**Product:** a small two-wheeled teaching robot.

**Who needs it**
- Regional school authorities, buying by tender for programming and electronics lessons, ages 10 and up.
- Schools keep the robots for years, so a teacher must be able to repair them from spares.

**Goals**
- 150 robots a year.
- Follows 19 mm black tape on a light floor.
- Pupils can see the gears of the drive turn.
- Pupils can stop the motors while the processor keeps running.

**Targets**
- Fits a storage tray 160 mm wide, 130 mm long and 45 mm deep, without modules.
- At most 200 g, and carries 50 g of modules.
- At least 0.25 m/s on a level floor.
- Drives up and over a 1 in 10 ramp, fully loaded.
- 3.7 V nominal rechargeable supply: 1.3 hours a charge at 1.8 W on average, recharged from USB.
- Withstands 30 N upward where a hand lifts it, by a wheel or by what is underneath.

**Must fit**
- Existing add-on decks with four M3 holes on an 88 mm square.
- Plug-in modules with pins at 2.54 mm pitch.
- A further sensor low down on each side, held by two 2.5 mm screws 16.6 mm apart, which pupils can turn 40° either way.

**Use and care**
- Dry classrooms, floors and desks.
- A battery put in backwards, or wheels held by hand, must do no harm.
- A teacher changes a complete wheel drive with hand tools and no soldering.

**Maker**
- A small electronics workshop with soldering benches, light machine tools, laser cutting and 3D printers. Suppliers offer moulding, casting, turning, sheet metal, circuit boards and catalogue parts.

# The design

**What the classroom asks in numbers**

At the limits the robot weighs 200 g plus 50 g of modules, or 2.45 N. A 1 in 10 ramp pulls back with 0.245 N. The hand is far worse than the driving: 30 N is twelve times the weight, so it sizes the frame, the motor mounts and whatever hangs underneath.

I measure from the middle of the board: x to the left wheel, y rearward, z up from the floor.

**Three points on the floor**

An axle under the middle of the board would turn on the spot neatly, but it needs a support in front and another behind. With those 46 mm either side of the axle, the wheels hang 46 × 46 / 92 × 0.1 = 2.3 mm in the air at the foot of the ramp. I put the axle at the rear, y = 35, and one ball caster in front, y = −46. Three points always touch. The caster's 34 g at one end roughly balances the drives at the other, so the wheels carry about half the weight. The ramp then needs a friction of only 0.245 / 1.2 = 0.2.

**One height for motors, caster and board**

The motors could lie on top of the board. With 32 mm wheels and motors 10 mm thick, the board's underside would then be 16 − 5 − 2 = 9 mm above the floor, too low for a caster with a 15 mm ball, and the motors would take module space. Lying against the underside, they put it at 16 + 5 = 21 mm. A stock pressed-steel caster with a 15 mm ball is 21 mm high, so its flange bolts straight to the board with no spacer.

**A board that is also the frame**

The decks' 88 mm square plus 6 mm all round gives a board of 100 × 100 mm. It is two-layer FR4. If one hand grips the board over the axle and another lifts the caster with 30 N, 81 mm away, a plain 2 mm board bends 30 × 81³ / (3 × 20,000 × 66.7) = 4 mm. The usual 1.6 mm would bend nearly 8 mm, so I take 2 mm. Stress is 30 × 81 / 66.7 = 36 MPa, and up to three times that at the edge of a hole, which is still low for FR4.

**Gears in sight, and fast enough**

N20 gearmotors have open brass gearboxes. I set each gearbox wholly outside the board, from x = 50 to 59, where pupils can watch it. This widens the robot by 18 mm, which the tray allows.

The motor is rated 290 rpm, 0.1 N m and 0.7 A stalled at 6 V. The bridge leaves it 3.6 V running free, so the wheel turns at about 170 rpm: 170 / 60 × π × 32 mm = 0.28 m/s at 75.8:1. The same motor at 100:1 would give 0.22 m/s and miss the target.

The ramp needs 0.245 N × 16 mm / 2 = 2 mN m a wheel, against 12 mN m lasting. Each wheel carries about 0.6 N, so even at a friction of 1 it slips at 10 mN m. It takes a hand or a jam to stall the motor, at 0.37 A, and a current cut-out then disables the bridge.

The wheels are stock push-on ones with tyres. Their D bore is 0.04 mm under the shaft, so they need no screw.

**Holding a motor by its can**

A plate on the gearbox's front face has 2.8 mm of room before the wheel's rim, and its foot would have to reach back 9 mm over the gears. I hold the can instead, in a saddle under the board. A rubber foot, 2 mm high and squeezed by 0.4 mm, presses the can against the board. A hook between the gearbox's rear plates fixes it lengthwise.

When a wheel is lifted, the motor pivots on the board's edge, 15 mm inside the tyre's middle. Its back, another 15 mm in, pushes down on the saddle with 30 N. The saddle's two screws straddle the can 2.5 mm from that back end, so the load hardly pries at them. As a beam between them, a strip of its floor 7 mm wide and 3.6 mm thick sees 30 × 19 / 4 / 15 = 9.5 MPa, about a fifth of PETG's yield.

At 300 saddles a year a mould does not pay. They are printed solid in PETG, floor down, so that the hook's tongue and the tail bend along the layers. A notch on both sides keeps the deck's corner hole free and lets one shape serve left and right.

**A bar for the line sensor**

Two pairs of infrared emitter and phototransistor stand 20 mm apart, so each looks just past one edge of a centred 19 mm tape. They sit on a small board of their own, 44 mm ahead of the axle, with their tips 8.8 mm above the floor. From emitter to floor to phototransistor the light leans 2.6 mm in 8.8, about 16°, which the bores round them let through.

A printed PETG bar, 105 × 24.4 × 3.2 mm, carries this board, shades each eye in its own bore and has a slotted seat for a further sensor at each end. It hangs from the main board on two posts.

Thirty newtons at its end gives 30 × 10.5 / 29 = 11 MPa beside the slots and about 15 MPa at the rib tops next to a post. PETG yields at around 45 MPa. The ramp's crest sets the bar's height. Driving straight onto a level top, the crest rises at most 81 / 4 × 0.1 = 2 mm between axle and caster. Crossed at an angle it is worse: with the crest under one wheel and the opposite front corner of the bar, the caster is 42 mm down the ramp and that corner sinks by 0.75 × 42 × 0.1 = 3.2 mm. On a ramp that falls again at once at the same slope both figures double, to 4 and 6.4 mm. A bar 3.8 mm above the floor would touch that crest even when driven straight over it, so the underside is at 6.8 mm, which leaves 0.4 mm at the worst angle. The socket on the sensor board then ends 0.6 mm under the main board.

**One cell and two supplies**

An 18650 cell would run longer, but it is 65 mm long before its contacts. Between the front corner screw's head and the drive screw's head there are 64.7 mm along the board's side. A 14500 cell in a 57 mm holder fits. It holds 3.7 × 0.8 = 3 Wh, or 1.6 hours at 1.8 W. With a fifth lost or unused, 1.3 hours remain.

The lithium cell has AA size and would harm a 1.5 V device, and USB would charge a 1.5 V cell put in its place. So a printed PETG cover closes the holder, and two M2 screws from under the board hold it: without a screwdriver pupils can neither take the cell out nor put another in. Its front foot stands in the 6.9 mm between the holder and the corner screw's head, the other beside the holder. Against a teacher's slip, the cover needs a label that allows only a 3.7 V lithium-ion 14500; it isn't in the model yet.

Processor and motors have separate converters, so an overloaded motor does not reset the processor. The motor switch cuts only the motor supply. Transistors block a reversed cell. USB charges the cell at 0.25 A, only while the robot is off.

**Wires that come undone**

Each motor's two wires are tied to the saddle's tail, run under the board and round its rear edge, and end in a screw terminal. The sensor lead has a keyed plug at each end and a U-shaped loop, so either plug can be pulled.

**Assembly and repair**

1. Solder the main board, the cell holder last.
2. Press each wheel on with the motor's back supported, and solder on the capacitor and wires. Lay the motor in its saddle and tie its wires.
3. Screw both drives on from above, M2 × 6 into heat-set brass inserts.
4. Bolt the caster on with two M3 screws, nuts and thread locker.
5. Screw the sensor board to the bar and plug its lead in, then hang the bar and plug in the lead's other end.
6. Clamp the motor wires, insert the cell and screw its cover on from below, M2 × 6 into inserts.

To change a drive, a teacher undoes two terminal screws and two M2 screws.

**Check against the brief**

- Volume, 150 a year: met; no piece needs its own mould or die.
- Tray: met. Width is 136.6 mm, length about 115 mm over caster and wires, height 40 mm to the top of the cell's cover, which leaves 5 mm.
- Mass: not shown. The estimate of 171 g covers little more than the drawn pieces, so the board's headers, keys, chips and other undrawn parts must be added up against the 29 g left; to be weighed.
- Payload of 50 g: met, included in the ramp sums.
- Speed: met by calculation, 0.28 m/s running free; 1 mN m of drag at each wheel would take 2 % of it.
- Ramp: met by calculation for torque and grip. Clearance: met by calculation on a ramp with a level top, as a crest crossed at an angle leaves 6.8 − 3.2 = 3.6 mm under the bar; to be tested on one that falls again at once at the same slope, as 6.8 − 6.4 leaves only 0.4 mm. A robot that runs along such a crest, or slants over it at less than about 34°, touches it with a cable tie: the tie is 4.8 mm up, and the crest rises 2 × 44 × 86 / 130 × 0.1 = 5.8 mm between the wheels when run along, and still 5.8 × cos 34° = 4.8 mm at that slant. To cure this, the saddle's tail and its tie must rise by more than 1 mm.
- Supply and USB charging: met. Run time: to be tested. A full charge takes over three hours.
- 30 N: to be tested. By calculation the board, the saddle and the bar itself bear it. The bar's posts, which bend across their printed layers, are not worked out and must be before release. The motor's plain bushes have no rating for it, so its maker must be asked for one.
- Tape following: to be tested.
- Gears in sight and separate motor stop: met.
- Decks: met, on pillars of at least 18 mm, as the cell's cover stands 17 mm above the board. Side sensors: the slots give 45° either way, but to be tested with a sensor, which has 11 mm of height between bar and board. The ends of the bar's ribs leave only 1.9 mm beyond a screw's middle, so the screws must be countersunk and enter from below. For a sensor whose own edge reaches further, the ribs must end sooner.
- 2.54 mm modules: met for each socket. The two long strips round the processor stand 0.5 mm further out, so a plain grid board cannot span them. That is a miss until the long strips move onto the grid, with shorter ones between them, or the buyer confirms that no module spans them.
- Reversed cell and held wheels: to be tested.
- Drive change without soldering: met with a spare supplied wired.
- Repair from spares: met, as drives, caster, line sensor, cell and cover all come off the board with hand tools, and so the board can be changed too. How long motors and cell last isn't shown; their makers must say.

Weak spots still open: the open gears collect dust and hair, and need a clear guard. The motor wires stand nearly 4 mm behind the board and can snag, until a bumper covers them. A fall from a desk is not worked out; it has to be, and then tried.

design.py (build123d, millimetres) builds the pieces and their assembly, and ends with product, the parts list, where each made piece names the folder of its shop programs. Its other words: bodies: what moves as one, the first standing still; joins: how the copies of a body hold; joints: a tree, each at 0 in the pose drawn; holds_by: the pair that keeps a setting, or hand, or load; flexible: thin and springy; couples: gears, screws, belts and cables; rolls: how it runs on the floor; cables: drawn only; order: each copy with the way it comes from, and how far; show: about six seconds of the product at work; slack: loose by nature, but captive; along: threaded on before the wire is fixed; in_place: wound, tied or threaded where it sits; yearly: how many are made in a year; spec: the ratings, loads, sizes and flows of such a product; drives: what moves each axis; tools: tool points with their payload; unit: two parts of one bought reducer or screw. Part 1 of 2:

FILE: design.py
"""A two-wheeled teaching robot whose circuit board is its frame. It drives toward -y, caster first."""
import math

from build123d import *


# Main board
BOARD = 100
BOARD_T = 2  # it is the frame, and bears a screwdriver on the terminal
BOARD_CORNER = 6
CORNER_HOLES = 88  # square of the four free M3 holes for add-on decks
M2_HOLE, M3_HOLE = 2.2, 3.2
M2_SCREW_L = 6
INSERT_D, INSERT_L, INSERT_HOLE_L = 3, 4, 5.6  # M2 heat-set inserts in the printed pieces
LEAD_IN = 0.4
PITCH = 2.54  # headers and sockets
LEAD_L = 3  # length of a lead from the face that its part stands on

# Stock 32 x 7 wheel for the N20 shaft
WHEEL_D = 32
WHEEL_W = 6.5
TYRE_EDGE = 1.5
RIM_D = 26.4
RIM_WALL = 2.2
GROOVE_W, GROOVE_DEEP = 3.6, 0.9  # holds the tyre's bead
HUB_FACE_T = 1.6
HUB_BOSS_D = 6.6
HUB_RIBS, HUB_RIB_T = 6, 1.4
HUB_GRIP = 0.04  # the D bore is this much under the shaft

# N20 gearmotor
MOTOR_W, MOTOR_H = 12, 10
GEARBOX_L = 9
CAN_L = 15  # with the end cap
CAN_WALL = 0.5
CAP_L = 1.3
SHAFT_D, SHAFT_FLAT, SHAFT_L = 3, 2.5, 9.3
FLAT_L = 8.1
BOSS_D, BOSS_H = 3.9, 0.6
REAR_BOSS_D, REAR_BOSS_H = 5, 1.2
FACE_HOLES = 9  # two M1.6
PLATE_T = 0.8
MID_PLATE = 5.4  # behind the front face
POST_D, POST_AT = 2.2, (3.7, -3)
PIN_D, PIN_OFFSET, PIN_ANGLE = 0.7, 3.5, 36  # the fixed pin of the first and third gear
SPINDLE_D = 1  # rotor shaft and the output shaft's tail
BUSH_PLAY = 0.04
MESHES = [(13, 34), (12, 34), (13, 35), (10, 38)]  # pinion and wheel, from the rotor to the output
MESH_Z = [-7.9, -5.3, -4.2, -3]  # rear face of each mesh's wheel
GEAR_W, OUTPUT_GEAR_W = 0.8, 2
ROTOR_D, ROTOR_L, ROTOR_Z = 7.6, 8, -11.5
AIR_GAP = 0.2
TAG_APART, TAG_L = 7, 2.2
RATIO = math.prod(wheel / pinion for pinion, wheel in MESHES)

# Heights and the axle
AXLE_Y = 35
AXLE_Z = WHEEL_D / 2
MOTOR_X = 59  # front face of each gearbox
UNDER = AXLE_Z + MOTOR_H / 2  # the motors lie against the board's underside
DECK = UNDER + BOARD_T
MOTOR_BACK = GEARBOX_L + CAN_L

# Motor bracket
BRACKET_FLOOR = 3.6  # under the rubber pad
BRACKET_W, BRACKET_SOLE_W = 21, 12  # over the cheeks that hold the can fore and aft, and across the sole
BRACKET_PLAY = 0.2  # round the can and each side of the gearbox's rear plate
BRACKET_SCREW_X, BRACKET_SCREWS = 37.5, 19
EAR_D = 7
CORNER_ROOM = 3.5  # under the board, for a nut at the corner hole
NOTCH_D, NOTCH_Z = 6.4, -5  # an M3 screw's head, a stud or a driver passes to that hole; the wall is open above NOTCH_Z
PAD_D, PAD_TOP_D, PAD_H, PAD_SQUEEZE, PAD_X = 6, 5, 2, 0.2, 2  # a rubber foot presses the can against the board
POCKET_D = 7.4
TONGUE_W, HOOK_W, HOOK_UP = 7, 4.4, 1  # the hook stands between the gearbox's rear plates
TAIL_L, TAIL_W, TAIL_T, WAIST_W = 18, 8.4, 6, 6.2  # the motor's wires are tied to this tail
TIE_X, TIE_W, TIE_T, TIE_HEAD = -15, 2.5, 1, (4.7, 3.6, 5)
PAD_Z = -MOTOR_H / 2 - PAD_H * (1 - PAD_SQUEEZE)
BRACKET_BOTTOM = PAD_Z - BRACKET_FLOOR

# Ball caster
CASTER_Y = -46
CASTER_H = UNDER  # its flange lies against the board
CASTER_SCREWS, CASTER_HOLE = 38, 3.6
FLANGE_D, FLANGE_T, FLANGE_EAR_D = 30.6, 1, 8
SHELL_D, SHELL_H, SHELL_EDGE = 27.4, 15, 3
HOLLOW_D, CASTER_WALL = 25.4, 0.7
BALL_D, BED_BALL_D = 15, 2.4
NECK_D, NECK_H = 18, 17.2

# Sensor mount
MOUNT_L, MOUNT_W = 105, 24.4
MOUNT_T, MOUNT_BEVEL = 3.2, 0.8  # bears a hand beside the slots; the underside is bevelled all round
MOUNT_Y, MOUNT_TOP = -13.4, 10  # the underside clears the crest of a 1 in 10 ramp
MOUNT_CORNER = 1
SWIVEL_X, SWIVEL_R, SWIVEL_SLOT, SWIVEL_ARC = 41, 8.3, 2.8, 90  # seats for further sensors
MOUNT_RIB_L, MOUNT_RIB_T, MOUNT_RIB_H = 80, 2, 3.8  # one along each edge
MOUNT_POST_X, MOUNT_POST_Y, MOUNT_POST_D = 20, -20.5, 8
MOUNT_FOOT_D = 10  # each post widens to this at its root
SHROUD_W, SHROUD_FROM, SHROUD_BORE = 12, 6.6, 4.2

# Floor sensor board
SENSOR_L, SENSOR_W, SENSOR_T, SENSOR_CORNER = 40, 14, 1.6, 2
SENSOR_Y, SENSOR_Z = -9, 14
SENSOR_SCREWS = 33
EYES_APART, EYE_PAIR = 20, 5.2  # for a 19 mm line
EYE_D, EYE_H, EYE_RIM_D = 3, 5.2, 3.8  # T-1 case

# JST PH plugs of the sensor lead
PH_PITCH, PH_WAYS = 2, 4
PH_W, PH_H, PH_FRONT, PH_BACK, PH_WALL = 9.9, 4.8, 6.25, 1.35, 0.5
PH_DEEP, PH_PLUG_L = 4.9, 6.9
PH_HOLE, PH_GRIP = 0.75, 0.04
SENSOR_SOCKET_AT = (18, 11)  # under the main board

# Cell (AA size, IEC R6: 49.2 to 50.5 long) and its holder
CELL_D, CELL_L, CELL_TIP_D, CELL_TIP_H = 14.5, 50.3, 5.1, 1.2
HOLDER_AT = (-45.3, -5.8)
HOLDER_L, HOLDER_W, HOLDER_END = 57, 16, 1.1
HOOD_L, HOOD_W = 2.8, 9.2  # over the minus spring; it ends 51.3 from the plus contact
HOLDER_SIDE, HOLDER_TOP = 7.4, 14.8
CLIP_L, CLIP_H = 19, 11
CELL_Z = 7.9
CELL_PLAY = 0.15  # at each side
CONTACT_T, CONTACT_W, CONTACT_TIP = 0.3, 6, 0.4
SPRING_ROOM = HOLDER_L - 2 * HOLDER_END - CELL_L - CONTACT_T - CONTACT_TIP
SPRING_WIRE, SPRING_TURNS, SPRING_BASE_D, SPRING_TIP_D = 0.6, 3, 7.8, 4  # conical, 1.9 N/mm
SPRING_FREE = 8  # fitted it is 4.6 long on the shortest cell (6 N) and 3.3 on the longest (9 N)
SPRING_LIFT = 0.4  # middle of the wire over the plate
SPRING_PRESS = 0.3  # it is drawn as fitted, and this far into the cell
HOLDER_PINS = HOLDER_L - 2 * HOLDER_END - CONTACT_T
LEAD_HOLE = 1.1

# Cell cover, which opens only with a screwdriver
COVER_T, COVER_PLAY = 1.6, 0.25
COVER_SKIRT = 6  # its sides end this far above the board, below the top of the tray's sides
COVER_FEET, COVER_FOOT_D = [(-1.5, -31.8), (11.4, 19)], 6  # in the holder's frame: in front of it and beside it
COVER_FRONT_W = 12

# Switches, terminal, trimmer and capacitor on the deck
POWER_SWITCH_AT, MOTOR_SWITCH_AT = (12.9, 34.3), (20.5, 35.8)
TOGGLE = (5.4, 8.1, 7)
TOGGLE_BUSH_D, TOGGLE_BUSH_H, TOGGLE_LEVER_D, TOGGLE_LEVER_L, TOGGLE_THROW = 3.6, 2.6, 2.6, 5.2, 12
TOGGLE_SUNK = 1  # the bush in the body
LAMP_SWITCH_AT = (-0.6, -27.2)
LATCH_W, LATCH_H, PLUNGER_W, PLUNGER_TOP, PLUNGER_TRAVEL = 5.8, 7, 2.8, 10, 2
LATCH_PINS, LATCH_HOLE, PLUNGER_LATCHED = (4.5, 2), 0.9, 1.3
TERMINAL_AT = (0, 45.2)
TERMINAL_PITCH, TERMINAL_POLES = 5, 4
TERMINAL_FRONT, TERMINAL_BACK, TERMINAL_H, TERMINAL_TOP_W = 4, 3.6, 10, 5
TERMINAL_SCREW_D = 3.4
TERMINAL_MOUTH, TERMINAL_MOUTH_Z = 3, 3.4
TERMINAL_PIN_D, TERMINAL_PIN_L, TERMINAL_HOLE = 1, 3.8, 1.3
TRIMMER_AT = (-22.8, 11.6)
TRIMMER = (4.8, 9.5, 7)
CAPACITOR_AT = (27.8, 27.3)
CAPACITOR_D, CAPACITOR_H, CAPACITOR_PINS = 6.6, 11, 2.5
SMALL_HOLE = 0.8

# Parts that are placed with the board: their middles
SHIELD_SQUARE = 9 * PITCH  # between the two short socket strips
SHIELD_ROOM = 0.5  # each long strip stands this much further out, as a short one may be 21.1 long
PIXELS = (68.8, 70)  # the four colour LEDs
DECK_PARTS = {
    "crystal": (-6.6, 2.7), "bus header": (-18.5, 24), "programming header": (-18.3, -7.5), "SPI header": (18.3, -2.5),
    "module socket": (26.4, -23.8), "port header": (33.5, -6.5), "supply header": (27.3, 3.3), "sonar socket": (0, -34),
    "radio socket": (31.4, -44.8), "servo header": (27.3, 45.2), "probe socket": (47.2, -29.6), "left outlet": (19, 44.8),
    "right outlet": (-17.7, 47), "bridge": (0, 29.3), "expander": (42.5, 14.6), "thermometer": (13, 26.3), "choke": (-30, -1),
    "key 1": (-27.9, -42), "key 2": (-17.2, -37.9), "key 3": (-26, -31), "key 4": (-17.3, -25.8), "key 5": (17.3, -25.8),
    "reset": (40.9, -25.7), "light sensor": (44.2, -37.6), "lamp": (-37.1, -42.9), "USB": (45.3, 3.7),
}

MOTOR_WIRE, SENSOR_WIRE = 1.2, 0.9

UP = (Align.CENTER, Align.CENTER, Align.MIN)
DOWN = (Align.CENTER, Align.CENTER, Align.MAX)
SIDES = (1, -1)  # left, right


def row(count, pitch):
    return [(k - (count - 1) / 2) * pitch for k in range(count)]


def moved(at, points):
    return [(at[0] + x, at[1] + y) for x, y in points]


CORNER_SPOTS = [(x, y) for x in row(2, CORNER_HOLES) for y in row(2, CORNER_HOLES)]
BRACKET_SPOTS = [(side * BRACKET_SCREW_X, AXLE_Y + y) for side in SIDES for y in row(2, BRACKET_SCREWS)]
CASTER_SPOTS = [(x, CASTER_Y) for x in row(2, CASTER_SCREWS)]
MOUNT_SPOTS = [(x, MOUNT_POST_Y) for x in row(2, 2 * MOUNT_POST_X)]
SENSOR_SPOTS = [(x, 0) for x in row(2, SENSOR_SCREWS)]
EMITTER_SPOTS = [(x, -EYE_PAIR / 2) for x in row(2, EYES_APART)]
RECEIVER_SPOTS = [(x, EYE_PAIR / 2) for x in row(2, EYES_APART)]
COVER_SPOTS = moved(HOLDER_AT, COVER_FEET)
HOLDER_LEADS = [(0, y) for y in row(2, HOLDER_PINS)]
THREE_LEADS = [(0, y) for y in row(3, PITCH)]
LATCH_LEADS = [(x, y) for x in row(2, LATCH_PINS[0]) for y in row(3, LATCH_PINS[1])]
TERMINAL_LEADS = [(x, 0) for x in row(TERMINAL_POLES, TERMINAL_PITCH)]
CAPACITOR_LEADS = [(x, 0) for x in row(2, CAPACITOR_PINS)]
PH_LEADS = [(x, 0) for x in row(PH_WAYS, PH_PITCH)]
EYE_LEADS = [(x, 0) for x in row(2, PITCH)]


# Made pieces

def make_main_board():
    holes = {
        M3_HOLE: CORNER_SPOTS + CASTER_SPOTS,
        M2_HOLE: BRACKET_SPOTS + MOUNT_SPOTS + COVER_SPOTS,
        LEAD_HOLE: moved(HOLDER_AT, HOLDER_LEADS) + moved(POWER_SWITCH_AT, THREE_LEADS) + moved(MOTOR_SWITCH_AT, THREE_LEADS),
        LATCH_HOLE: moved(LAMP_SWITCH_AT, LATCH_LEADS),
        SMALL_HOLE: moved(TRIMMER_AT, THREE_LEADS) + moved(CAPACITOR_AT, CAPACITOR_LEADS),
        TERMINAL_HOLE: moved(TERMINAL_AT, TERMINAL_LEADS),
        PH_HOLE: moved(SENSOR_SOCKET_AT, PH_LEADS),
    }
    with BuildPart() as board:
        with BuildSketch():
            RectangleRounded(BOARD, BOARD, BOARD_CORNER)
            for diameter, spots in holes.items():
                with Locations(*spots):
                    Circle(diameter / 2, mode=Mode.SUBTRACT)
        extrude(amount=BOARD_T)
    return board.part


def make_sensor_board():
    with BuildPart() as board:
        with BuildSketch():
            RectangleRounded(SENSOR_L, SENSOR_W, SENSOR_CORNER)
            with Locations(*SENSOR_SPOTS):
                Circle(M2_HOLE / 2, mode=Mode.SUBTRACT)
            with Locations(*PH_LEADS):
                Circle(PH_HOLE / 2, mode=Mode.SUBTRACT)
            with Locations(*EMITTER_SPOTS, *RECEIVER_SPOTS), Locations(*EYE_LEADS):
                Circle(SMALL_HOLE / 2, mode=Mode.SUBTRACT)
        extrude(amount=SENSOR_T)
    return board.part


def insert_hole():
    """Origin: the middle of its mouth."""
    with BuildPart() as hole:
        Cylinder(INSERT_D / 2, INSERT_HOLE_L, align=DOWN)
        Cone(INSERT_D / 2, INSERT_D / 2 + LEAD_IN, LEAD_IN, align=DOWN)
    return hole.part


def make_sensor_mount():
    """A bar under the board, with the line sensor in its middle. Origin: the middle of its underside."""
    floor = MOUNT_TOP - MOUNT_T
    posts = moved((0, -MOUNT_Y), MOUNT_SPOTS)
    sensor = (0, SENSOR_Y - MOUNT_Y)
    hole = insert_hole()
    with BuildPart() as mount:
        with BuildSketch():
            RectangleRounded(MOUNT_L, MOUNT_W, MOUNT_CORNER)
            for x in row(2, 2 * SWIVEL_X):
                for middle in (90, 270):
                    with BuildLine(mode=Mode.PRIVATE) as arc:
                        CenterArc((x, 0), SWIVEL_R, middle - SWIVEL_ARC / 2, SWIVEL_ARC)
                    SlotArc(arc.wire(), SWIVEL_SLOT, mode=Mode.SUBTRACT)
        extrude(amount=MOUNT_T)
        chamfer(mount.edges().group_by(Axis.Z)[0], MOUNT_BEVEL)
        for y in row(2, MOUNT_W - MOUNT_RIB_T):
            with BuildSketch(Plane.XZ.offset(y)):
                with Locations((0, MOUNT_T)):
                    Trapezoid(MOUNT_RIB_L, MOUNT_RIB_H, 45, align=(Align.CENTER, Align.MIN))
            extrude(amount=MOUNT_RIB_T / 2, both=True)
        with BuildSketch():  # shrouds, which carry the sensor board
            with Locations(sensor), GridLocations(SENSOR_L / 2 + SHROUD_FROM, 0, 2, 1):
                RectangleRounded(SENSOR_L / 2 - SHROUD_FROM, SHROUD_W, SENSOR_CORNER)
        extrude(amount=SENSOR_Z - floor)
        with Locations(*posts):
            Cylinder(MOUNT_POST_D / 2, UNDER - floor, align=UP)
            with Locations((0, 0, MOUNT_T)):
                Cone(MOUNT_FOOT_D / 2, MOUNT_POST_D / 2, MOUNT_RIB_H, align=UP)
        with Locations(sensor), Locations(*EMITTER_SPOTS, *RECEIVER_SPOTS):
            Cylinder(SHROUD_BORE / 2, SENSOR_Z, align=UP, mode=Mode.SUBTRACT)
        with Locations((0, 0, UNDER - floor)), Locations(*posts):
            add(hole, mode=Mode.SUBTRACT)
        with Locations((*sensor, SENSOR_Z - floor)), Locations(*SENSOR_SPOTS):
            add(hole, mode=Mode.SUBTRACT)
    return mount.part


def can_outline(grow=0.0):
    with BuildSketch() as outline:
        Circle(MOTOR_W / 2 + grow)
        Rectangle(2 * MOTOR_W, MOTOR_H + 2 * grow, mode=Mode.INTERSECT)
    return outline.sketch


def make_motor_bracket():
    """A saddle that is screwed solid to the board. Origin: on the motor's axis, between the screws; x points to the wheel."""
    plate = MOTOR_X - GEARBOX_L - BRACKET_SCREW_X  # back of the gearbox
    front, hook, tip = plate - BRACKET_PLAY, plate + PLATE_T + BRACKET_PLAY, MOTOR_X - MID_PLATE - PLATE_T - BRACKET_PLAY - BRACKET_SCREW_X
    top, seat = MOTOR_H / 2, -MOTOR_H / 2 - BRACKET_PLAY
    half, reach, sole = MOTOR_W / 2 + BRACKET_PLAY, (BRACKET_SCREWS + EAR_D) / 2, BRACKET_SOLE_W / 2
    knee = BRACKET_BOTTOM + reach - sole
    corner_x, corner_y = CORNER_HOLES / 2 - BRACKET_SCREW_X, CORNER_HOLES / 2 - AXLE_Y
    hole = insert_hole()
    with BuildPart() as bracket:
        with BuildSketch(Plane.XY.offset(BRACKET_BOTTOM)):
            with Locations((front, 0)):
                Rectangle(front + EAR_D / 2, BRACKET_W, align=(Align.MAX, Align.CENTER))
        extrude(amount=top - CORNER_ROOM - BRACKET_BOTTOM)
        with BuildSketch(Plane.XZ):  # round-bottomed window beside the board's corner hole
            with Locations((corner_x, NOTCH_Z + MOTOR_H / 2)):
                SlotOverall(MOTOR_H, NOTCH_D, rotation=90)
        extrude(amount=reach, both=True, mode=Mode.SUBTRACT)
        with BuildSketch(Plane.XY.offset(BRACKET_BOTTOM)):  # ears
            SlotCenterToCenter(BRACKET_SCREWS, EAR_D, rotation=90)
        extrude(amount=top - BRACKET_BOTTOM)
        with BuildSketch(Plane.YZ):  # the flanks rise at 45 degrees
            Polygon((-reach, top), (-reach, knee), (-sole, BRACKET_BOTTOM), (sole, BRACKET_BOTTOM), (reach, knee), (reach, top), align=None)
        extrude(amount=front, both=True, mode=Mode.INTERSECT)
        with BuildSketch(Plane.YZ):  # seat of the can
            add(can_outline(BRACKET_PLAY))
            Rectangle(2 * half, MOTOR_H, align=(Align.CENTER, Align.MIN))
        extrude(amount=front, both=True, mode=Mode.SUBTRACT)
        with Locations((tip, 0, BRACKET_BOTTOM)):  # tongue and hook
            Box(tip - front, TONGUE_W, seat - BRACKET_BOTTOM, align=(Align.MAX, Align.CENTER, Align.MIN))
            Box(tip - hook, HOOK_W, HOOK_UP - MOTOR_H / 2 - BRACKET_BOTTOM, align=(Align.MAX, Align.CENTER, Align.MIN))
        with BuildSketch(Plane.XY.offset(BRACKET_BOTTOM)):  # tail, with a waist for the tie
            with Locations((-(TAIL_L + EAR_D / 2) / 2, 0)):
                Rectangle(TAIL_L - EAR_D / 2, TAIL_W)
            with Locations((TIE_X, 0)):
                Rectangle(TIE_W + 0.5, TAIL_W, mode=Mode.SUBTRACT)
                Rectangle(TIE_W + 0.5, WAIST_W)
        extrude(amount=TAIL_T)
        with Locations((PAD_X, 0, PAD_Z)):
            Cylinder(POCKET_D / 2, MOTOR_H, align=UP, mode=Mode.SUBTRACT)
        with Locations((corner_x, 0)), GridLocations(0, 2 * corner_y, 1, 2):  # a notch in each side, so that one piece serves left and right
            Cylinder(NOTCH_D / 2, 3 * MOTOR_H, mode=Mode.SUBTRACT)
        with Locations((0, 0, top)), GridLocations(0, BRACKET_SCREWS, 1, 2):
            add(hole, mode=Mode.SUBTRACT)
    return bracket.part


# The wheel. Origin: the middle of its flat outer face; z points to the motor.

def rim_line():
    """The rim's section from one face to the other, with the groove."""
    radius, middle, half = RIM_D / 2, WHEEL_W / 2, GROOVE_W / 2
    return [(radius, 0), (radius, middle - half), (radius - GROOVE_DEEP, middle - half + GROOVE_DEEP),
            (radius - GROOVE_DEEP, middle + half - GROOVE_DEEP), (radius, middle + half), (radius, WHEEL_W)]


def make_wheel_hub():
    inside = RIM_D / 2 - RIM_WALL
    with BuildPart() as hub:
        with BuildSketch(Plane.XZ):
            Polygon((0, 0), *rim_line(), (inside, WHEEL_W), (inside, HUB_FACE_T),
                    (HUB_BOSS_D / 2, HUB_FACE_T), (HUB_BOSS_D / 2, FLAT_L), (0, FLAT_L), align=None)
        revolve(axis=Axis.Z)
        with BuildSketch():
            with PolarLocations(inside / 2 + RIM_WALL / 4, HUB_RIBS, start_angle=30):
                Rectangle(inside, HUB_RIB_T)
        extrude(amount=WHEEL_W)
        with BuildSketch():  # D bore, pressed onto the N20 shaft as far as the end of its flat
            Circle((SHAFT_D - HUB_GRIP) / 2)
            with Locations((0, SHAFT_FLAT - (SHAFT_D + HUB_GRIP) / 2)):
                Rectangle(SHAFT_D, SHAFT_D, align=(Align.CENTER, Align.MIN), mode=Mode.SUBTRACT)
        extrude(amount=FLAT_L, mode=Mode.SUBTRACT)
        chamfer(hub.faces().sort_by(Axis.Z)[-1].inner_wires()[0].edges(), LEAD_IN)
    return hub.part


def make_tyre():
    with BuildPart() as tyre:
        with BuildSketch(Plane.XZ) as section:
            Polygon(*rim_line()[::-1], (WHEEL_D / 2, 0), (WHEEL_D / 2, WHEEL_W), align=None)
            fillet(section.vertices().group_by(Axis.X)[-1], TYRE_EDGE)
        revolve(axis=Axis.Z)
    return tyre.part


# The gearmotor. Origin: the middle of its front face; the shaft points to +z, its flat to +y.

GEAR_PIN = (PIN_OFFSET * math.cos(math.radians(PIN_ANGLE)), PIN_OFFSET * math.sin(math.radians(PIN_ANGLE)))


def gear_outline(mesh, wheel):
    """The pinion or wheel of one mesh, turned so that a pinion's tooth stands in a wheel's gap."""
    teeth = MESHES[mesh][wheel]
    module = 2 * PIN_OFFSET / sum(MESHES[mesh])
    on_pin = (mesh + wheel) % 2
    start = math.radians(PIN_ANGLE + 180 * on_pin) + wheel * math.pi / teeth
    flank = [(-1.2, -0.9), (0.8, -0.3), (0.8, 0.3), (-1.2, 0.9)]  # height and width in modules; straight flanks
    points = []
    for tooth in range(teeth):
        for height, width in flank:
            radius, angle = module * (teeth / 2 + height), start + (2 * math.pi * tooth + 2 * width) / teeth
            points.append((radius * math.cos(angle), radius * math.sin(angle)))
    with BuildSketch() as outline:
        Polygon(*points, align=None)
    return outline.sketch


def make_gearbox_frame():
    with BuildPart() as frame:
        for depth in (0, MID_PLATE, GEARBOX_L - PLATE_T):
            with BuildSketch(Plane.XY.offset(-depth)):
                RectangleRounded(MOTOR_W, MOTOR_H, 0.6)
            extrude(amount=-PLATE_T)
        with Locations(POST_AT, (-POST_AT[0], -POST_AT[1])):
            Cylinder(POST_D / 2, GEARBOX_L, align=DOWN)
        Cylinder(BOSS_D / 2, BOSS_H, align=UP)
        Cylinder((SHAFT_D + BUSH_PLAY) / 2, 3 * PLATE_T, mode=Mode.SUBTRACT)  # output bush
        Cylinder((SPINDLE_D + BUSH_PLAY) / 2, GEARBOX_L, align=DOWN, mode=Mode.SUBTRACT)
        with GridLocations(FACE_HOLES, 0, 2, 1):
            Cylinder(0.8, PLATE_T, align=DOWN, mode=Mode.SUBTRACT)
        with Locations((*GEAR_PIN, -MID_PLATE)):  # the first gear's pinion passes the middle plate
            Cylinder(1.2, PLATE_T, align=DOWN, mode=Mode.SUBTRACT)
        with Locations(GEAR_PIN):
            Cylinder(PIN_D / 2, GEARBOX_L, align=DOWN)
    return frame.part


def compound_gear(mesh, bore):
    """The wheel of one mesh with the pinion of the next."""
    end = MESH_Z[mesh + 1] + (GEAR_W if mesh < 2 else OUTPUT_GEAR_W) + 0.1
    with BuildPart() as gear:
        with BuildSketch(Plane.XY.offset(MESH_Z[mesh])):
            add(gear_outline(mesh, 1))
        extrude(amount=GEAR_W)
        with BuildSketch(Plane.XY.offset(MESH_Z[mesh] + GEAR_W)):
            add(gear_outline(mesh + 1, 0))
        extrude(amount=end - MESH_Z[mesh] - GEAR_W)
        Cylinder((bore + BUSH_PLAY) / 2, GEARBOX_L, align=DOWN, mode=Mode.SUBTRACT)
    return gear.part


def make_first_gear():
    return compound_gear(0, PIN_D)


def make_second_gear():
    return compound_gear(1, SPINDLE_D)


def make_third_gear():
    return compound_gear(2, PIN_D)


def make_output_shaft():
    with BuildPart() as shaft:
        with BuildSketch(Plane.XY.offset(MESH_Z[3])):
            add(gear_outline(3, 1))
        extrude(amount=OUTPUT_GEAR_W)
        with Locations((0, 0, MESH_Z[3])):
            Cylinder(SHAFT_D / 2, SHAFT_L - MESH_Z[3], align=UP)
        Cylinder(SPINDLE_D / 2, MID_PLATE + PLATE_T, align=DOWN)
        with Locations((0, SHAFT_FLAT - SHAFT_D / 2, SHAFT_L)):
            Box(SHAFT_D, SHAFT_D, FLAT_L, align=(Align.CENTER, Align.MIN, Align.MAX), mode=Mode.SUBTRACT)
    return shaft.part


def make_motor_can():
    with BuildPart() as can:
        with BuildSketch(Plane.XY.offset(-GEARBOX_L)):
            add(can_outline())
        extrude(amount=CAP_L - CAN_L)
        with BuildSketch(Plane.XY.offset(-GEARBOX_L - CAN_WALL)):
            add(can_outline(-CAN_WALL))
        extrude(amount=-CAN_L, mode=Mode.SUBTRACT)
        with BuildSketch(Plane.XY.offset(ROTOR_Z)):  # two magnets
            add(can_outline(-CAN_WALL))
            Circle(ROTOR_D / 2 + AIR_GAP, mode=Mode.SUBTRACT)
            Rectangle(ROTOR_D / 2, MOTOR_H, mode=Mode.SUBTRACT)
        extrude(amount=-ROTOR_L)
        Cylinder((SPINDLE_D + BUSH_PLAY) / 2, MOTOR_BACK, align=DOWN, mode=Mode.SUBTRACT)
    return can.part


def make_motor_rotor():
    pinion_z = MESH_Z[0] - 0.2
    with BuildPart() as rotor:
        with BuildSketch(Plane.XY.offset(ROTOR_Z)):  # three poles
            Circle(ROTOR_D / 2)
            with PolarLocations(ROTOR_D / 2, 3):
                Rectangle(ROTOR_D / 2, 1, mode=Mode.SUBTRACT)
        extrude(amount=-ROTOR_L)
        with BuildSketch(Plane.XY.offset(ROTOR_Z + 1)):  # windings
            with PolarLocations(ROTOR_D / 4, 3, start_angle=60):
                RectangleRounded(2, 3, 0.5)
        extrude(amount=-ROTOR_L - 2)
        with Locations((0, 0, ROTOR_Z - ROTOR_L)):  # commutator
            Cylinder(SPINDLE_D, 3, align=DOWN)
        with Locations((0, 0, pinion_z)):
            Cylinder(SPINDLE_D / 2, MOTOR_BACK + REAR_BOSS_H + pinion_z, align=DOWN)
        with BuildSketch(Plane.XY.offset(pinion_z)):
            add(gear_outline(0, 0))
        extrude(amount=GEAR_W + 0.4)
    return rotor.part


def make_motor_end_cap():
    with BuildPart() as cap:
        with BuildSketch(Plane.XY.offset(-MOTOR_BACK)):
            add(can_outline())
        extrude(amount=CAP_L)
        with Locations((0, 0, -MOTOR_BACK)):
            Cylinder(REAR_BOSS_D / 2, REAR_BOSS_H, align=DOWN)
            Cylinder((SPINDLE_D + BUSH_PLAY) / 2, CAN_L, mode=Mode.SUBTRACT)
    return cap.part


def make_motor_tags():
    with BuildPart() as tags:
        with Locations((0, 0, -MOTOR_BACK)), GridLocations(TAG_APART, 0, 2, 1):
            Box(0.3, 1.5, TAG_L, align=DOWN)
    return tags.part


def make_motor_capacitor():
    """A ceramic disc across the tags, in the motor's frame."""
    disc_d, disc_t, lead = 4, 2, 0.5
    level = -MOTOR_BACK - TAG_L - lead / 2
    with BuildPart() as capacitor:
        with Locations((0, 0, level - lead)):
            Cylinder(disc_d / 2, disc_t)
        fillet(capacitor.edges().filter_by(GeomType.CIRCLE), 0.7)
        with Locations((0, 0, level)):
            Box(TAG_APART + lead, lead, lead)
    return capacitor.part


# The ball caster. Origin: the middle of the flange's top.

BALL_Z = BALL_D / 2 - CASTER_H
DOME_R = BALL_D / 2 + BED_BALL_D


def make_caster_shell():
    floor = -SHELL_H + FLANGE_T
    with BuildPart() as shell:
        with BuildSketch():
            lean = math.acos((FLANGE_D - FLANGE_EAR_D) / CASTER_SCREWS)
            big = (FLANGE_D / 2 * math.cos(lean), FLANGE_D / 2 * math.sin(lean))
            small = (CASTER_SCREWS / 2 + FLANGE_EAR_D / 2 * math.cos(lean), FLANGE_EAR_D / 2 * math.sin(lean))
            quarter = [small, big]
            half = quarter + [(-x, y) for x, y in quarter[::-1]]
            Polygon(*half, *[(-x, -y) for x, y in half], align=None)
            Circle(FLANGE_D / 2)
            with GridLocations(CASTER_SCREWS, 0, 2, 1):
                Circle(FLANGE_EAR_D / 2)
                Circle(CASTER_HOLE / 2, mode=Mode.SUBTRACT)
        extrude(amount=-FLANGE_T)
        Cylinder(SHELL_D / 2, SHELL_H, align=DOWN)
        fillet(shell.edges().group_by(Axis.Z)[0], SHELL_EDGE)
        with Locations((0, 0, -SHELL_H)):  # the neck keeps the ball in
            Cone(BALL_D / 2, NECK_D / 2, NECK_H - SHELL_H, align=DOWN)
        with BuildSketch(Plane.XZ) as room:
            Rectangle(HOLLOW_D / 2, -floor, align=(Align.MIN, Align.MAX))
            fillet(room.vertices().group_by(Axis.Y)[0].sort_by(Axis.X)[-1], SHELL_EDGE - FLANGE_T)
        revolve(axis=Axis.Z, mode=Mode.SUBTRACT)
        with Locations((0, 0, BALL_Z)):
            Sphere(BALL_D / 2 + 0.1, mode=Mode.SUBTRACT)
    return shell.part


def make_caster_cup():
    depth = -BALL_Z - 1.5
    with BuildPart() as cup:
        with BuildSketch(Plane.XZ):
            with Locations((0, BALL_Z)):
                Circle(DOME_R + CASTER_WALL)
            with Locations((0, -depth)):
                Rectangle(HOLLOW_D, CASTER_WALL, align=(Align.CENTER, Align.MIN))
            with Locations((HOLLOW_D / 2, 0)):
                Rectangle(CASTER_WALL, depth, align=(Align.MAX, Align.MAX))
            with Locations((0, BALL_Z)):
                Circle(DOME_R, mode=Mode.SUBTRACT)
            Rectangle(HOLLOW_D, depth, align=(Align.MIN, Align.MAX), mode=Mode.INTERSECT)
        revolve(axis=Axis.Z)
    return cup.part


def make_caster_ball_bed():
    reach = DOME_R - BED_BALL_D / 2
    with BuildPart() as bed:
        for lean, count in ((25, 6), (55, 12)):
            with Locations((0, 0, BALL_Z + reach * math.cos(math.radians(lean)))), PolarLocations(reach * math.sin(math.radians(lean)), count):
                Sphere(BED_BALL_D / 2)
    return bed.part


def make_caster_ball():
    with BuildPart() as ball:
        with Locations((0, 0, BALL_Z)):
            Sphere(BALL_D / 2)
    return ball.part


# Cell and holder. Origin of the holder: the middle of its underside; plus is at +y.

HOLDER_INSIDE = HOLDER_L / 2 - HOLDER_END
CELL_FOOT = SPRING_ROOM - HOLDER_INSIDE
HOOD_END = HOOD_L - HOLDER_INSIDE


def make_cell():
    with BuildPart() as cell:
        Cylinder(CELL_D / 2, CELL_L - CELL_TIP_H, align=UP)
        fillet(cell.edges().filter_by(GeomType.CIRCLE), 0.4)
        Cylinder(CELL_TIP_D / 2, CELL_L, align=UP)
    return cell.part


def make_holder_tray():
    with BuildPart() as tray:
        with BuildSketch(Plane.XZ):
            Rectangle(HOLDER_W, CELL_Z, align=(Align.CENTER, Align.MIN))
            with Locations((0, CELL_Z)):
                Circle(HOLDER_W / 2)
            Rectangle(HOLDER_W, HOLDER_TOP, align=(Align.CENTER, Align.MIN), mode=Mode.INTERSECT)
        extrude(amount=HOLDER_L / 2, both=True)
        with BuildSketch(Plane.XZ.offset(-HOOD_END)):  # bed of the cell
            with Locations((0, CELL_Z + CELL_PLAY)):
                Circle(CELL_D / 2 + CELL_PLAY)
        extrude(amount=HOOD_END - HOLDER_INSIDE, mode=Mode.SUBTRACT)
        with BuildSketch(Plane.YZ):  # open above the sides, but for a clip in the middle of each
            Polygon((HOOD_END, HOLDER_SIDE), (-CLIP_L / 2, HOLDER_SIDE), (-CLIP_L / 2, CLIP_H), (CLIP_L / 2, CLIP_H), (CLIP_L / 2, HOLDER_SIDE),
                    (HOLDER_INSIDE, HOLDER_SIDE), (HOLDER_INSIDE, HOLDER_W), (HOOD_END, HOLDER_W), align=None)
        extrude(amount=HOLDER_W, both=True, mode=Mode.SUBTRACT)
        with Locations((0, -HOLDER_INSIDE, 1)):  # roofed room of the minus spring
            Box(HOOD_W, HOOD_L, HOLDER_TOP - 2, align=(Align.CENTER, Align.MIN, Align.MIN), mode=Mode.SUBTRACT)
        with Locations((1.6 - HOLDER_W / 2, -HOLDER_L / 2, 0)):  # slit for a lead
            Box(1, 2 * HOLDER_END, HOLDER_SIDE - 2, align=UP, mode=Mode.SUBTRACT)
        add(make_holder_contacts(), mode=Mode.SUBTRACT)
    return tray.part


def holder_spring():
    """Along z from the middle of its large end, with the lug that holds it on the minus plate."""
    height = SPRING_ROOM + SPRING_PRESS - CONTACT_T - SPRING_LIFT - SPRING_WIRE / 2
    lean = math.degrees(math.atan((SPRING_BASE_D - SPRING_TIP_D) / 2 / height))
    with BuildPart() as spring:
        coil = Edge.make_helix(height / SPRING_TURNS, height, SPRING_BASE_D / 2, angle=-lean)
        steps = 4 * SPRING_TURNS
        with BuildSketch(Plane(coil @ 0, z_dir=coil % 0)):
            Circle(SPRING_WIRE / 2)
        sweep(path=Wire([coil.trim(k / steps, (k + 1) / steps) for k in range(steps)]), is_frenet=True)
        with Locations((SPRING_BASE_D / 2, 0)):
            Box(2 * SPRING_LIFT, SPRING_WIRE, 2 * SPRING_LIFT)
    return spring.part


def make_holder_contacts():
    spring = holder_spring()
    with BuildPart() as contacts:
        with Locations(*HOLDER_LEADS):
            Box(0.9, CONTACT_T, 2 * LEAD_L)
            with Locations((0, 0, 2)):
                Box(CONTACT_W, CONTACT_T, HOLDER_TOP - 4, align=UP)
        with Locations(Location((0, HOLDER_INSIDE - CONTACT_T, CELL_Z), (90, 0, 0))):
            Cone(2.2, 1.6, CONTACT_TIP, align=UP)
        with Locations(Location((0, CONTACT_T + SPRING_LIFT - HOLDER_INSIDE, CELL_Z), (-90, 0, 90))):
            add(spring)
    return contacts.part


def make_cell_cover():
    """A roof over the cell, on two feet that are screwed from under the board. In the holder's frame."""
    roof = CELL_Z + CELL_D / 2 + COVER_PLAY
    room = HOLDER_W + 2 * COVER_PLAY
    hole = insert_hole()
    with BuildPart() as cover:
        with Locations((0, 0, COVER_SKIRT)):
            Box(room + 2 * COVER_T, HOLDER_L, roof + COVER_T - COVER_SKIRT, align=UP)
        with Locations(*COVER_FEET):
            Cylinder(COVER_FOOT_D / 2, roof + COVER_T, align=UP)
        with Locations(COVER_FEET[0]):  # wall that joins the front foot to the roof
            Box(COVER_FRONT_W, COVER_FOOT_D, roof + COVER_T, align=(Align.CENTER, Align.MIN, Align.MIN))
        Box(room, HOLDER_L + 2 * COVER_PLAY, roof, align=UP, mode=Mode.SUBTRACT)
        with Locations(*[Location((*at, 0), (180, 0, 0)) for at in COVER_FEET]):
            add(hole, mode=Mode.SUBTRACT)
    return cover.part


# Parts that are soldered in by hand. Origin of each: the board's face, at the middle of its leads.

def leads(spots, width, thick):
    with BuildPart() as pins:
        with Locations(*spots):
            Box(width, thick, LEAD_L, align=DOWN)
    return pins.part


def make_toggle_body():
    with BuildPart() as body:
        Box(*TOGGLE, align=UP)
        fillet(body.edges().filter_by(Axis.Z), 0.6)
        add(make_toggle_frame(), mode=Mode.SUBTRACT)
    return body.part


def make_toggle_frame():
    with BuildPart() as frame:
        with Locations((0, 0, TOGGLE[2] - TOGGLE_SUNK)):
            Cylinder(TOGGLE_BUSH_D / 2, TOGGLE_BUSH_H + TOGGLE_SUNK, align=UP)
        with Locations((0, 0, TOGGLE[2] + TOGGLE_BUSH_H)):
            Cone(0.9, TOGGLE_BUSH_D / 2 - 0.3, TOGGLE_BUSH_H / 2, align=DOWN, mode=Mode.SUBTRACT)
        with Locations((0, 0, TOGGLE_PIVOT)):
            Sphere(1.22, mode=Mode.SUBTRACT)
        with Locations(*THREE_LEADS):
            Box(0.75, 0.5, 2 * LEAD_L)
    return frame.part


TOGGLE_PIVOT = TOGGLE[2] + TOGGLE_BUSH_H / 2 + 0.2


def make_toggle_lever():
    """Origin: its pivot."""
    with BuildPart() as lever:
        Sphere(1.2)
        Cone(0.7, TOGGLE_LEVER_D / 2, TOGGLE_LEVER_L, align=UP)
        fillet(lever.edges().sort_by(Axis.Z)[-1], 0.8)
    return lever.part


def make_latch_body():
    with BuildPart() as body:
        Box(LATCH_W, LATCH_W, LATCH_H, align=UP)
        with Locations((0, 0, LATCH_H)):
            Box(PLUNGER_W + 0.1, PLUNGER_W + 0.1, 2 + PLUNGER_TRAVEL, align=DOWN, mode=Mode.SUBTRACT)
        add(leads(LATCH_LEADS, 0.3, 0.6))
    return body.part


def make_latch_plunger():
    with BuildPart() as plunger:
        with Locations((0, 0, PLUNGER_TOP)):
            Box(PLUNGER_W, PLUNGER_W, PLUNGER_TOP - LATCH_H + 2, align=DOWN)
        chamfer(plunger.edges().group_by(Axis.Z)[-1], 0.3)
    return plunger.part


TERMINAL_CAGE_TOP = TERMINAL_MOUTH_Z + TERMINAL_MOUTH / 2 + 0.5


def make_terminal_housing():
    """The wires enter from +y."""
    with BuildPart() as housing:
        with BuildSketch(Plane.YZ):
            Polygon((-TERMINAL_BACK, 0), (TERMINAL_FRONT, 0), (TERMINAL_FRONT, 0.6 * TERMINAL_H), (TERMINAL_TOP_W / 2, TERMINAL_H),
                    (-TERMINAL_TOP_W / 2, TERMINAL_H), (-TERMINAL_BACK, 0.7 * TERMINAL_H), align=None)
        extrude(amount=TERMINAL_POLES * TERMINAL_PITCH / 2, both=True)
        with Locations(*TERMINAL_LEADS):
            with Locations((0, 0, TERMINAL_CAGE_TOP)):
                Cylinder(TERMINAL_SCREW_D / 2 + 0.1, TERMINAL_H, align=UP, mode=Mode.SUBTRACT)
            with Locations((0, -2, TERMINAL_CAGE_TOP)):
                Box(TERMINAL_MOUTH + 1, 2 * TERMINAL_FRONT, TERMINAL_MOUTH + 1, align=(Align.CENTER, Align.MIN, Align.MAX), mode=Mode.SUBTRACT)
    return housing.part


def make_terminal_clamps():
    with BuildPart() as clamps:
        with Locations(*TERMINAL_LEADS):
            with Locations((0, 0, TERMINAL_MOUTH_Z)):
                Box(TERMINAL_MOUTH + 1, 4, TERMINAL_MOUTH + 1)
                Box(TERMINAL_MOUTH, 4, TERMINAL_MOUTH, mode=Mode.SUBTRACT)
            with Locations((0, 0, TERMINAL_CAGE_TOP)):  # screw
                Cylinder(TERMINAL_SCREW_D / 2, TERMINAL_H - 0.4 - TERMINAL_CAGE_TOP, align=UP)
            with Locations((0, 0, TERMINAL_H)):
                Box(0.6, TERMINAL_SCREW_D, 2.4, mode=Mode.SUBTRACT)
            Cylinder(TERMINAL_PIN_D / 2, TERMINAL_PIN_L, align=DOWN)
    return clamps.part


def make_trimmer():
    with BuildPart() as trimmer:
        Box(*TRIMMER, align=UP)
        fillet(trimmer.edges().group_by(Axis.Z)[-1] + trimmer.edges().filter_by(Axis.Z), 0.6)
        with Locations((0, TRIMMER[1] / 2 - 2, TRIMMER[2])):  # sunk adjusting screw
            Cylinder(1.3, 0.4, align=DOWN, mode=Mode.SUBTRACT)
            Cylinder(1.1, 0.4, align=DOWN)
            Box(2.4, 0.5, 0.4, align=DOWN, mode=Mode.SUBTRACT)
        add(leads(THREE_LEADS, 0.45, 0.45))
    return trimmer.part


def make_capacitor_sleeve():
    with BuildPart() as sleeve:
        Cylinder(CAPACITOR_D / 2, CAPACITOR_H, align=UP)
        fillet(sleeve.edges().filter_by(GeomType.CIRCLE), 0.4)
        Cylinder(CAPACITOR_D / 2 - 0.5, CAPACITOR_H, align=UP, mode=Mode.SUBTRACT)
    return sleeve.part


def make_capacitor_can():
    with BuildPart() as can:
        Cylinder(CAPACITOR_D / 2 - 0.5, CAPACITOR_H - 0.1, align=UP)
        add(leads(CAPACITOR_LEADS, 0.45, 0.45))
    return can.part


def make_eye():
    """Infrared emitter or phototransistor."""
    with BuildPart() as eye:
        Cylinder(EYE_D / 2, EYE_H - EYE_D / 2, align=UP)
        with Locations((0, 0, EYE_H - EYE_D / 2)):
            Sphere(EYE_D / 2)
        Cylinder(EYE_RIM_D / 2, 1, align=UP)
        add(leads(EYE_LEADS, 0.45, 0.45))
    return eye.part


def make_emitter():
    return make_eye()


def make_phototransistor():
    return make_eye()


def make_lead_socket():
    """JST PH, side entry; its mouth faces -y."""
    with BuildPart() as socket:
        with Locations((0, (PH_BACK - PH_FRONT) / 2)):
            Box(PH_W, PH_FRONT + PH_BACK, PH_H, align=UP)
        with Locations((0, PH_DEEP / 2 - PH_FRONT, PH_H / 2)):
            Box(PH_W - 2 * PH_WALL, PH_DEEP, PH_H - 2 * PH_WALL, mode=Mode.SUBTRACT)
            Box(2 * PH_PITCH, PH_DEEP, PH_H, align=UP, mode=Mode.SUBTRACT)  # keyway
        add(leads(PH_LEADS, 0.45, 0.45))
    return socket.part


def make_lead_plug():
    """In its socket's frame."""
    with BuildPart() as plug:
        with Locations((0, PH_DEEP - PH_FRONT - PH_PLUG_L / 2, PH_H / 2)):
            Box(PH_W - 2 * PH_WALL + PH_GRIP, PH_PLUG_L, PH_H - 2 * PH_WALL + PH_GRIP)
            Box(2 * PH_PITCH, PH_PLUG_L, PH_H / 2, align=UP)  # key
        with Locations((0, PH_DEEP - PH_FRONT - PH_PLUG_L, PH_H / 2)), Locations(*PH_LEADS):
            Box(1.3, 4, 1.6, mode=Mode.SUBTRACT)
    return plug.part


# Screws, nuts, inserts, pads and ties

def pan_screw(d, length, head_d, head_h):
    with BuildPart() as screw:
        Cylinder(head_d / 2, head_h, align=UP)
        fillet(screw.edges().sort_by(Axis.Z)[-1], head_h / 2)
        Cylinder(d / 2, length, align=DOWN)
        with Locations((0, 0, head_h)), PolarLocations(0, 2, angular_range=180):
            Box(head_d / 2, d / 4, head_h / 2, align=DOWN, mode=Mode.SUBTRACT)
    return screw.part


def make_sensor_screw():
    return pan_screw(2, M2_SCREW_L, 4, 1.6)


def make_bracket_screw():
    return pan_screw(2, M2_SCREW_L, 4, 1.6)


def make_cover_screw():
    return pan_screw(2, M2_SCREW_L, 4, 1.6)


def make_mount_screw():
    return pan_screw(2, M2_SCREW_L, 4, 1.6)


def make_caster_screw():
    return pan_screw(3, 6, 5.6, 2.4)


def hex_nut(d, across, height):
    with BuildPart() as nut:
        with BuildSketch():
            RegularPolygon(across / 2, 6, major_radius=False)
            Circle(d / 2, mode=Mode.SUBTRACT)
        extrude(amount=height)
    return nut.part


def make_insert():
    with BuildPart() as insert:
        Cylinder(INSERT_D / 2, INSERT_L, align=DOWN)
        Cylinder(1, INSERT_L, align=DOWN, mode=Mode.SUBTRACT)
    return insert.part


def make_caster_nut():
    return hex_nut(3, 5.5, 2.4)


def make_motor_pad():
    with BuildPart() as pad:
        Cone(PAD_TOP_D / 2, PAD_D / 2, PAD_H, align=DOWN)
    return pad.part


def make_cable_tie():
    """Tight round the bracket's tail and the two wires on it. Origin: the middle of the tail's underside."""
    with BuildPart() as tie:
        with BuildSketch(Plane.YZ):
            with Locations((0, -TIE_T)):
                RectangleRounded(WAIST_W + 2 * TIE_T, TAIL_T + MOTOR_WIRE + 2 * TIE_T, TIE_T + MOTOR_WIRE / 2, align=(Align.CENTER, Align.MIN))
            Rectangle(WAIST_W, TAIL_T + MOTOR_WIRE, align=(Align.CENTER, Align.MIN), mode=Mode.SUBTRACT)
        extrude(amount=TIE_W / 2, both=True)
        with Locations((0, WAIST_W / 2 + TIE_T, TAIL_T / 2)):
            Box(*TIE_HEAD, align=(Align.CENTER, Align.MIN, Align.CENTER))
    return tie.part


# Places

def on_deck(at):
    return Location((*at, DECK))


def on_axle(side, x):
    """A frame on the axle whose z points outward and whose y points up."""
    return Location(Plane(origin=(side * x, AXLE_Y, AXLE_Z), x_dir=(0, side, 0), z_dir=(side, 0, 0)))

MOTORS = [on_axle(side, MOTOR_X) for side in SIDES]
WHEELS = [motor * Location((0, 0, SHAFT_L), (0, 180, 0)) for motor in MOTORS]
BRACKETS = [Location((side * BRACKET_SCREW_X, AXLE_Y, AXLE_Z), (0, 0, 90 - 90 * side)) for side in SIDES]
INSERTS = [(*at, UNDER) for at in BRACKET_SPOTS + MOUNT_SPOTS] + [(x, SENSOR_Y, SENSOR_Z) for x, _ in SENSOR_SPOTS] + [(*at, DECK + INSERT_L) for at in COVER_SPOTS]
CASTER = Location((0, CASTER_Y, CASTER_H))
SWITCHES = [on_deck(POWER_SWITCH_AT), on_deck(MOTOR_SWITCH_AT)]
SOCKETS = [Location((0, SENSOR_Y, SENSOR_Z + SENSOR_T), (0, 0, 180)), Location((*SENSOR_SOCKET_AT, UNDER), (180, 0, 0))]

if __name__ == "__main__":
    assembly = Compound(children=[
        Location((0, 0, UNDER)) * make_main_board(),  # Main board-1
        *[place * make_gearbox_frame() for place in MOTORS],  # Gearbox frame
        *[place * Location(GEAR_PIN) * make_first_gear() for place in MOTORS],  # First gear
        *[place * make_second_gear() for place in MOTORS],  # Second gear
        *[place * Location(GEAR_PIN) * make_third_gear() for place in MOTORS],  # Third gear
        *[place * make_output_shaft() for place in MOTORS],  # Output shaft
        *[place * make_motor_can() for place in MOTORS],  # Motor can
        *[place * make_motor_rotor() for place in MOTORS],  # Motor rotor
        *[place * make_motor_end_cap() for place in MOTORS],  # Motor end cap
        *[place * make_motor_tags() for place in MOTORS],  # Motor tags
        *[place * make_motor_capacitor() for place in MOTORS],  # Motor capacitor
        *[place * make_motor_bracket() for place in BRACKETS],  # Motor bracket
        *[place * Location((PAD_X, 0, PAD_Z), (180, 0, 0)) * make_motor_pad() for place in BRACKETS],  # Motor pad
        *[place * Location((TIE_X, 0, BRACKET_BOTTOM)) * make_cable_tie() for place in BRACKETS],  # Cable tie
        *[on_deck(at) * make_bracket_screw() for at in BRACKET_SPOTS],  # Bracket screw
        *[Location(at) * make_insert() for at in INSERTS],  # Insert
        *[place * make_wheel_hub() for place in WHEELS],  # Wheel hub
        *[place * make_tyre() for place in WHEELS],  # Tyre
        CASTER * make_caster_shell(),  # Caster shell-1
        CASTER * make_caster_cup(),  # Caster cup-1
        CASTER * make_caster_ball_bed(),  # Caster ball bed-1
        CASTER * make_caster_ball(),  # Caster ball-1
        *[on_deck(at) * make_caster_screw() for at in CASTER_SPOTS],  # Caster screw
        *[Location((*at, CASTER_H - FLANGE_T), (180, 0, 0)) * make_caster_nut() for at in CASTER_SPOTS],  # Caster nut
        Location((0, MOUNT_Y, MOUNT_TOP - MOUNT_T)) * make_sensor_mount(),  # Sensor mount-1
        *[on_deck(at) * make_mount_screw() for at in MOUNT_SPOTS],  # Mount screw
        Location((0, SENSOR_Y, SENSOR_Z)) * make_sensor_board(),  # Sensor board-1
        *[Location((x, SENSOR_Y, SENSOR_Z + SENSOR_T)) * make_sensor_screw() for x, _ in SENSOR_SPOTS],  # Sensor screw
        *[Location((x, SENSOR_Y + y, SENSOR_Z), (180, 0, 0)) * make_emitter() for x, y in EMITTER_SPOTS],  # Emitter
        *[Location((x, SENSOR_Y + y, SENSOR_Z), (180, 0, 0)) * make_phototransistor() for x, y in RECEIVER_SPOTS],  # Phototransistor
        *[place * make_lead_socket() for place in SOCKETS],  # Lead socket
        *[place * make_lead_plug() for place in SOCKETS],  # Lead plug
        on_deck(HOLDER_AT) * make_holder_tray(),  # Holder tray-1
        on_deck(HOLDER_AT) * make_holder_contacts(),  # Holder contacts-1
        on_deck(HOLDER_AT) * Location((0, CELL_FOOT, CELL_Z), (-90, 0, 0)) * make_cell(),  # Cell-1
        on_deck(HOLDER_AT) * make_cell_cover(),  # Cell cover-1
        *[Location((*at, UNDER), (180, 0, 0)) * make_cover_screw() for at in COVER_SPOTS],  # Cover screw
        *[place * make_toggle_body() for place in SWITCHES],  # Toggle body
        *[place * make_toggle_frame() for place in SWITCHES],  # Toggle frame
        *[place * Location((0, 0, TOGGLE_PIVOT), (-TOGGLE_THROW, 0, 0)) * make_toggle_lever() for place in SWITCHES],  # Toggle lever
        on_deck(LAMP_SWITCH_AT) * make_latch_body(),  # Latch body-1
        on_deck(LAMP_SWITCH_AT) * make_latch_plunger(),  # Latch plunger-1
        on_deck(TERMINAL_AT) * make_terminal_housing(),  # Terminal housing-1
        on_deck(TERMINAL_AT) * make_terminal_clamps(),  # Terminal clamps-1
        on_deck(TRIMMER_AT) * make_trimmer(),  # Trimmer-1
        on_deck(CAPACITOR_AT) * make_capacitor_sleeve(),  # Capacitor sleeve-1
        on_deck(CAPACITOR_AT) * make_capacitor_can(),  # Capacitor can-1
    ])

GEARMOTOR = f"N20 micro gear motor with spur gearbox {RATIO:.1f}:1, medium power, 6 V, 290 rpm, 0.1 N m and 0.7 A stalled"
BALL_CASTER = "ball caster CY-15A, pressed steel, 15 mm ball, two ears"
WHEEL = "push-on wheel 32 x 7 with tyre, for the 3 mm D shaft of an N20 gear motor"
CELL_HOLDER = f"battery holder 1 x AA, solder pins, conical spring of {SPRING_FREE} mm free length"
TOGGLE_SWITCH = "sub-miniature toggle switch SPDT, 28 V 3 A, solder pins"
LATCH_SWITCH = "PCB latching push switch 5.8 x 5.8, self-locking, DPDT, 30 V 0.1 A"
TERMINAL = "terminal block, 4 poles, pcb 5.00 mm, 300 V, 10 A"
ELECTROLYTIC = "electrolytic capacitor 220 uF 16 V, 6.3 x 11"
NAMES = ("left", "right")
MOTOR_PARTS = ("Gearbox frame", "First gear", "Second gear", "Third gear", "Output shaft", "Motor can", "Motor rotor", "Motor end cap", "Motor tags")
TRAIN = (("rotor", "Motor rotor"), ("first gear", "First gear"), ("second gear", "Second gear"), ("third gear", "Third gear"), ("wheel", "Output shaft"))


def copies(name, count):
    return [f"{name}-{k + 1}" for k in range(count)]


def spot(place, point=(0, 0, 0)):
    return [round(v, 3) for v in (place * Location(point)).position]


def motor_wire(side, pole):
    """From a tag through the tie, inward under the board, round its rear edge and into the terminal."""
    across, bend = 2 * pole - 1, 4
    tag = [side * (MOTOR_X - MOTOR_BACK - TAG_L), AXLE_Y + across * TAG_APART / 2, AXLE_Z - MOTOR_WIRE / 2]
    y, low = AXLE_Y + across * (WAIST_W - MOTOR_WIRE) / 2, AXLE_Z + BRACKET_BOTTOM + TAIL_T + MOTOR_WIRE / 2
    x, mouth, edge = side * TERMINAL_PITCH * (pole + 0.5), DECK + TERMINAL_MOUTH_Z, TERMINAL_AT[1] + TERMINAL_FRONT
    return {"d": MOTOR_WIRE, "finish": "red pvc" if pole else "black pvc", "through": [
        ["frame", tag, [-side, 0, 0]],
        ["frame", [side * (BRACKET_SCREW_X + TIE_X + TIE_W / 2), y, low], [-side, 0, 0]],
        ["frame", [x + side * 2 * bend, y, low], [-side, 0, 0]],
        ["frame", [x, y + 2 * bend, low], [0, 1, 0]],
        ["frame", [x, edge, low], [0, 1, 0]],
        ["frame", [x, edge + bend, low + bend], [0, 0, 1]],
        ["frame", [x, edge + bend, mouth - bend], [0, 0, 1]],
        ["frame", [x, edge, mouth], [0, -1, 0]],
        ["frame", [x, TERMINAL_AT[1], mouth], [0, -1, 0]]]}


def sensor_wire(offset, colour):
    """One core of the lead, from plug to plug in a U that lets either be pulled."""
    start, end = (spot(place, (offset, PH_DEEP - PH_FRONT - PH_PLUG_L + 1, PH_H / 2)) for place in SOCKETS)
    radius, turn = (end[0] - start[0]) / 2, end[1] + 2
    return {"d": SENSOR_WIRE, "finish": f"{colour} pvc", "through": [
        ["frame", start, [0, 1, 0]],
        ["frame", [start[0], turn, start[2]], [0, 1, 0]],
        ["frame", [start[0] + radius, turn + radius, (start[2] + end[2]) / 2], [1, 0, 0]],
        ["frame", [end[0], turn, end[2]], [0, -1, 0]],
        ["frame", end, [0, -1, 0]]]}


product = {
    "name": "Two-wheeled educational robot",
    "yearly": 150,
    "pieces": {
        "Main board": {"folder": "main_board", "material": "FR4", "finish": "#5c8a34 plastic"},
        "Sensor board": {"folder": "sensor_board", "material": "FR4", "finish": "#5c8a34 plastic"},
        "Sensor mount": {"folder": "sensor_mount", "material": "PETG", "finish": "#4a1888 plastic"},
        "Motor bracket": {"folder": "motor_bracket", "material": "PETG", "finish": "#4c4644 plastic"},
        "Wheel hub": {"bought": WHEEL, "material": "ABS", "finish": "#c8c8c8 plastic", "grams": 2.2},
        "Tyre": {"bought": WHEEL, "material": "silicone", "finish": "black rubber", "grams": 2},
        "Gearbox frame": {"bought": GEARMOTOR, "material": "brass", "finish": "brass", "grams": 2.4},
        "First gear": {"bought": GEARMOTOR, "material": "brass", "finish": "brass", "grams": 0.17},
        "Second gear": {"bought": GEARMOTOR, "material": "brass", "finish": "brass", "grams": 0.15},
        "Third gear": {"bought": GEARMOTOR, "material": "brass", "finish": "brass", "grams": 0.15},
        "Output shaft": {"bought": GEARMOTOR, "material": "steel", "finish": "steel", "grams": 0.9},
        "Motor can": {"bought": GEARMOTOR, "material": "steel", "finish": "zinc steel", "grams": 3.2},
        "Motor rotor": {"bought": GEARMOTOR, "material": "steel", "finish": "copper", "grams": 2.2},
        "Motor end cap": {"bought": GEARMOTOR, "material": "pa6", "finish": "black plastic", "grams": 0.2},
        "Motor tags": {"bought": GEARMOTOR, "material": "brass", "finish": "tin", "grams": 0.02},
        "Motor capacitor": {"bought": "ceramic suppression capacitor 100 nF 50 V", "material": "ceramic", "finish": "#d08a30 plastic", "grams": 0.15},
        "Caster shell": {"bought": BALL_CASTER, "material": "zinc steel", "finish": "zinc steel", "grams": 13},
        "Caster cup": {"bought": BALL_CASTER, "material": "steel", "finish": "blackened steel", "grams": 6.5},
        "Caster ball bed": {"bought": BALL_CASTER, "material": "bearing steel", "finish": "chrome", "grams": 1},
        "Caster ball": {"bought": BALL_CASTER, "material": "bearing steel", "finish": "chrome", "grams": 13.8},
        "Caster screw": {"bought": "ISO7045 M3x6"},
        "Caster nut": {"bought": "ISO4032 M3"},  # also held by medium thread locker
        "Bracket screw": {"bought": f"ISO7045 M2x{M2_SCREW_L}"},
        "Insert": {"bought": f"INSERT M2x{INSERT_L}"},
        "Motor pad": {"bought": "FOOT 6x2"},
        "Cable tie": {"bought": "cable tie 2.5 x 100, nylon, 80 N", "material": "pa66", "finish": "black plastic", "grams": 0.15, "flexible": True},
        "Mount screw": {"bought": f"ISO7045 M2x{M2_SCREW_L}"},
        "Sensor screw": {"bought": f"ISO7045 M2x{M2_SCREW_L}"},
        "Emitter": {"bought": "infrared LED 3 mm, 940 nm, 50 mA", "material": "epoxy", "finish": "clear", "grams": 0.1},
        "Phototransistor": {"bought": "phototransistor 3 mm, BPW85", "material": "epoxy", "finish": "clear", "grams": 0.1},
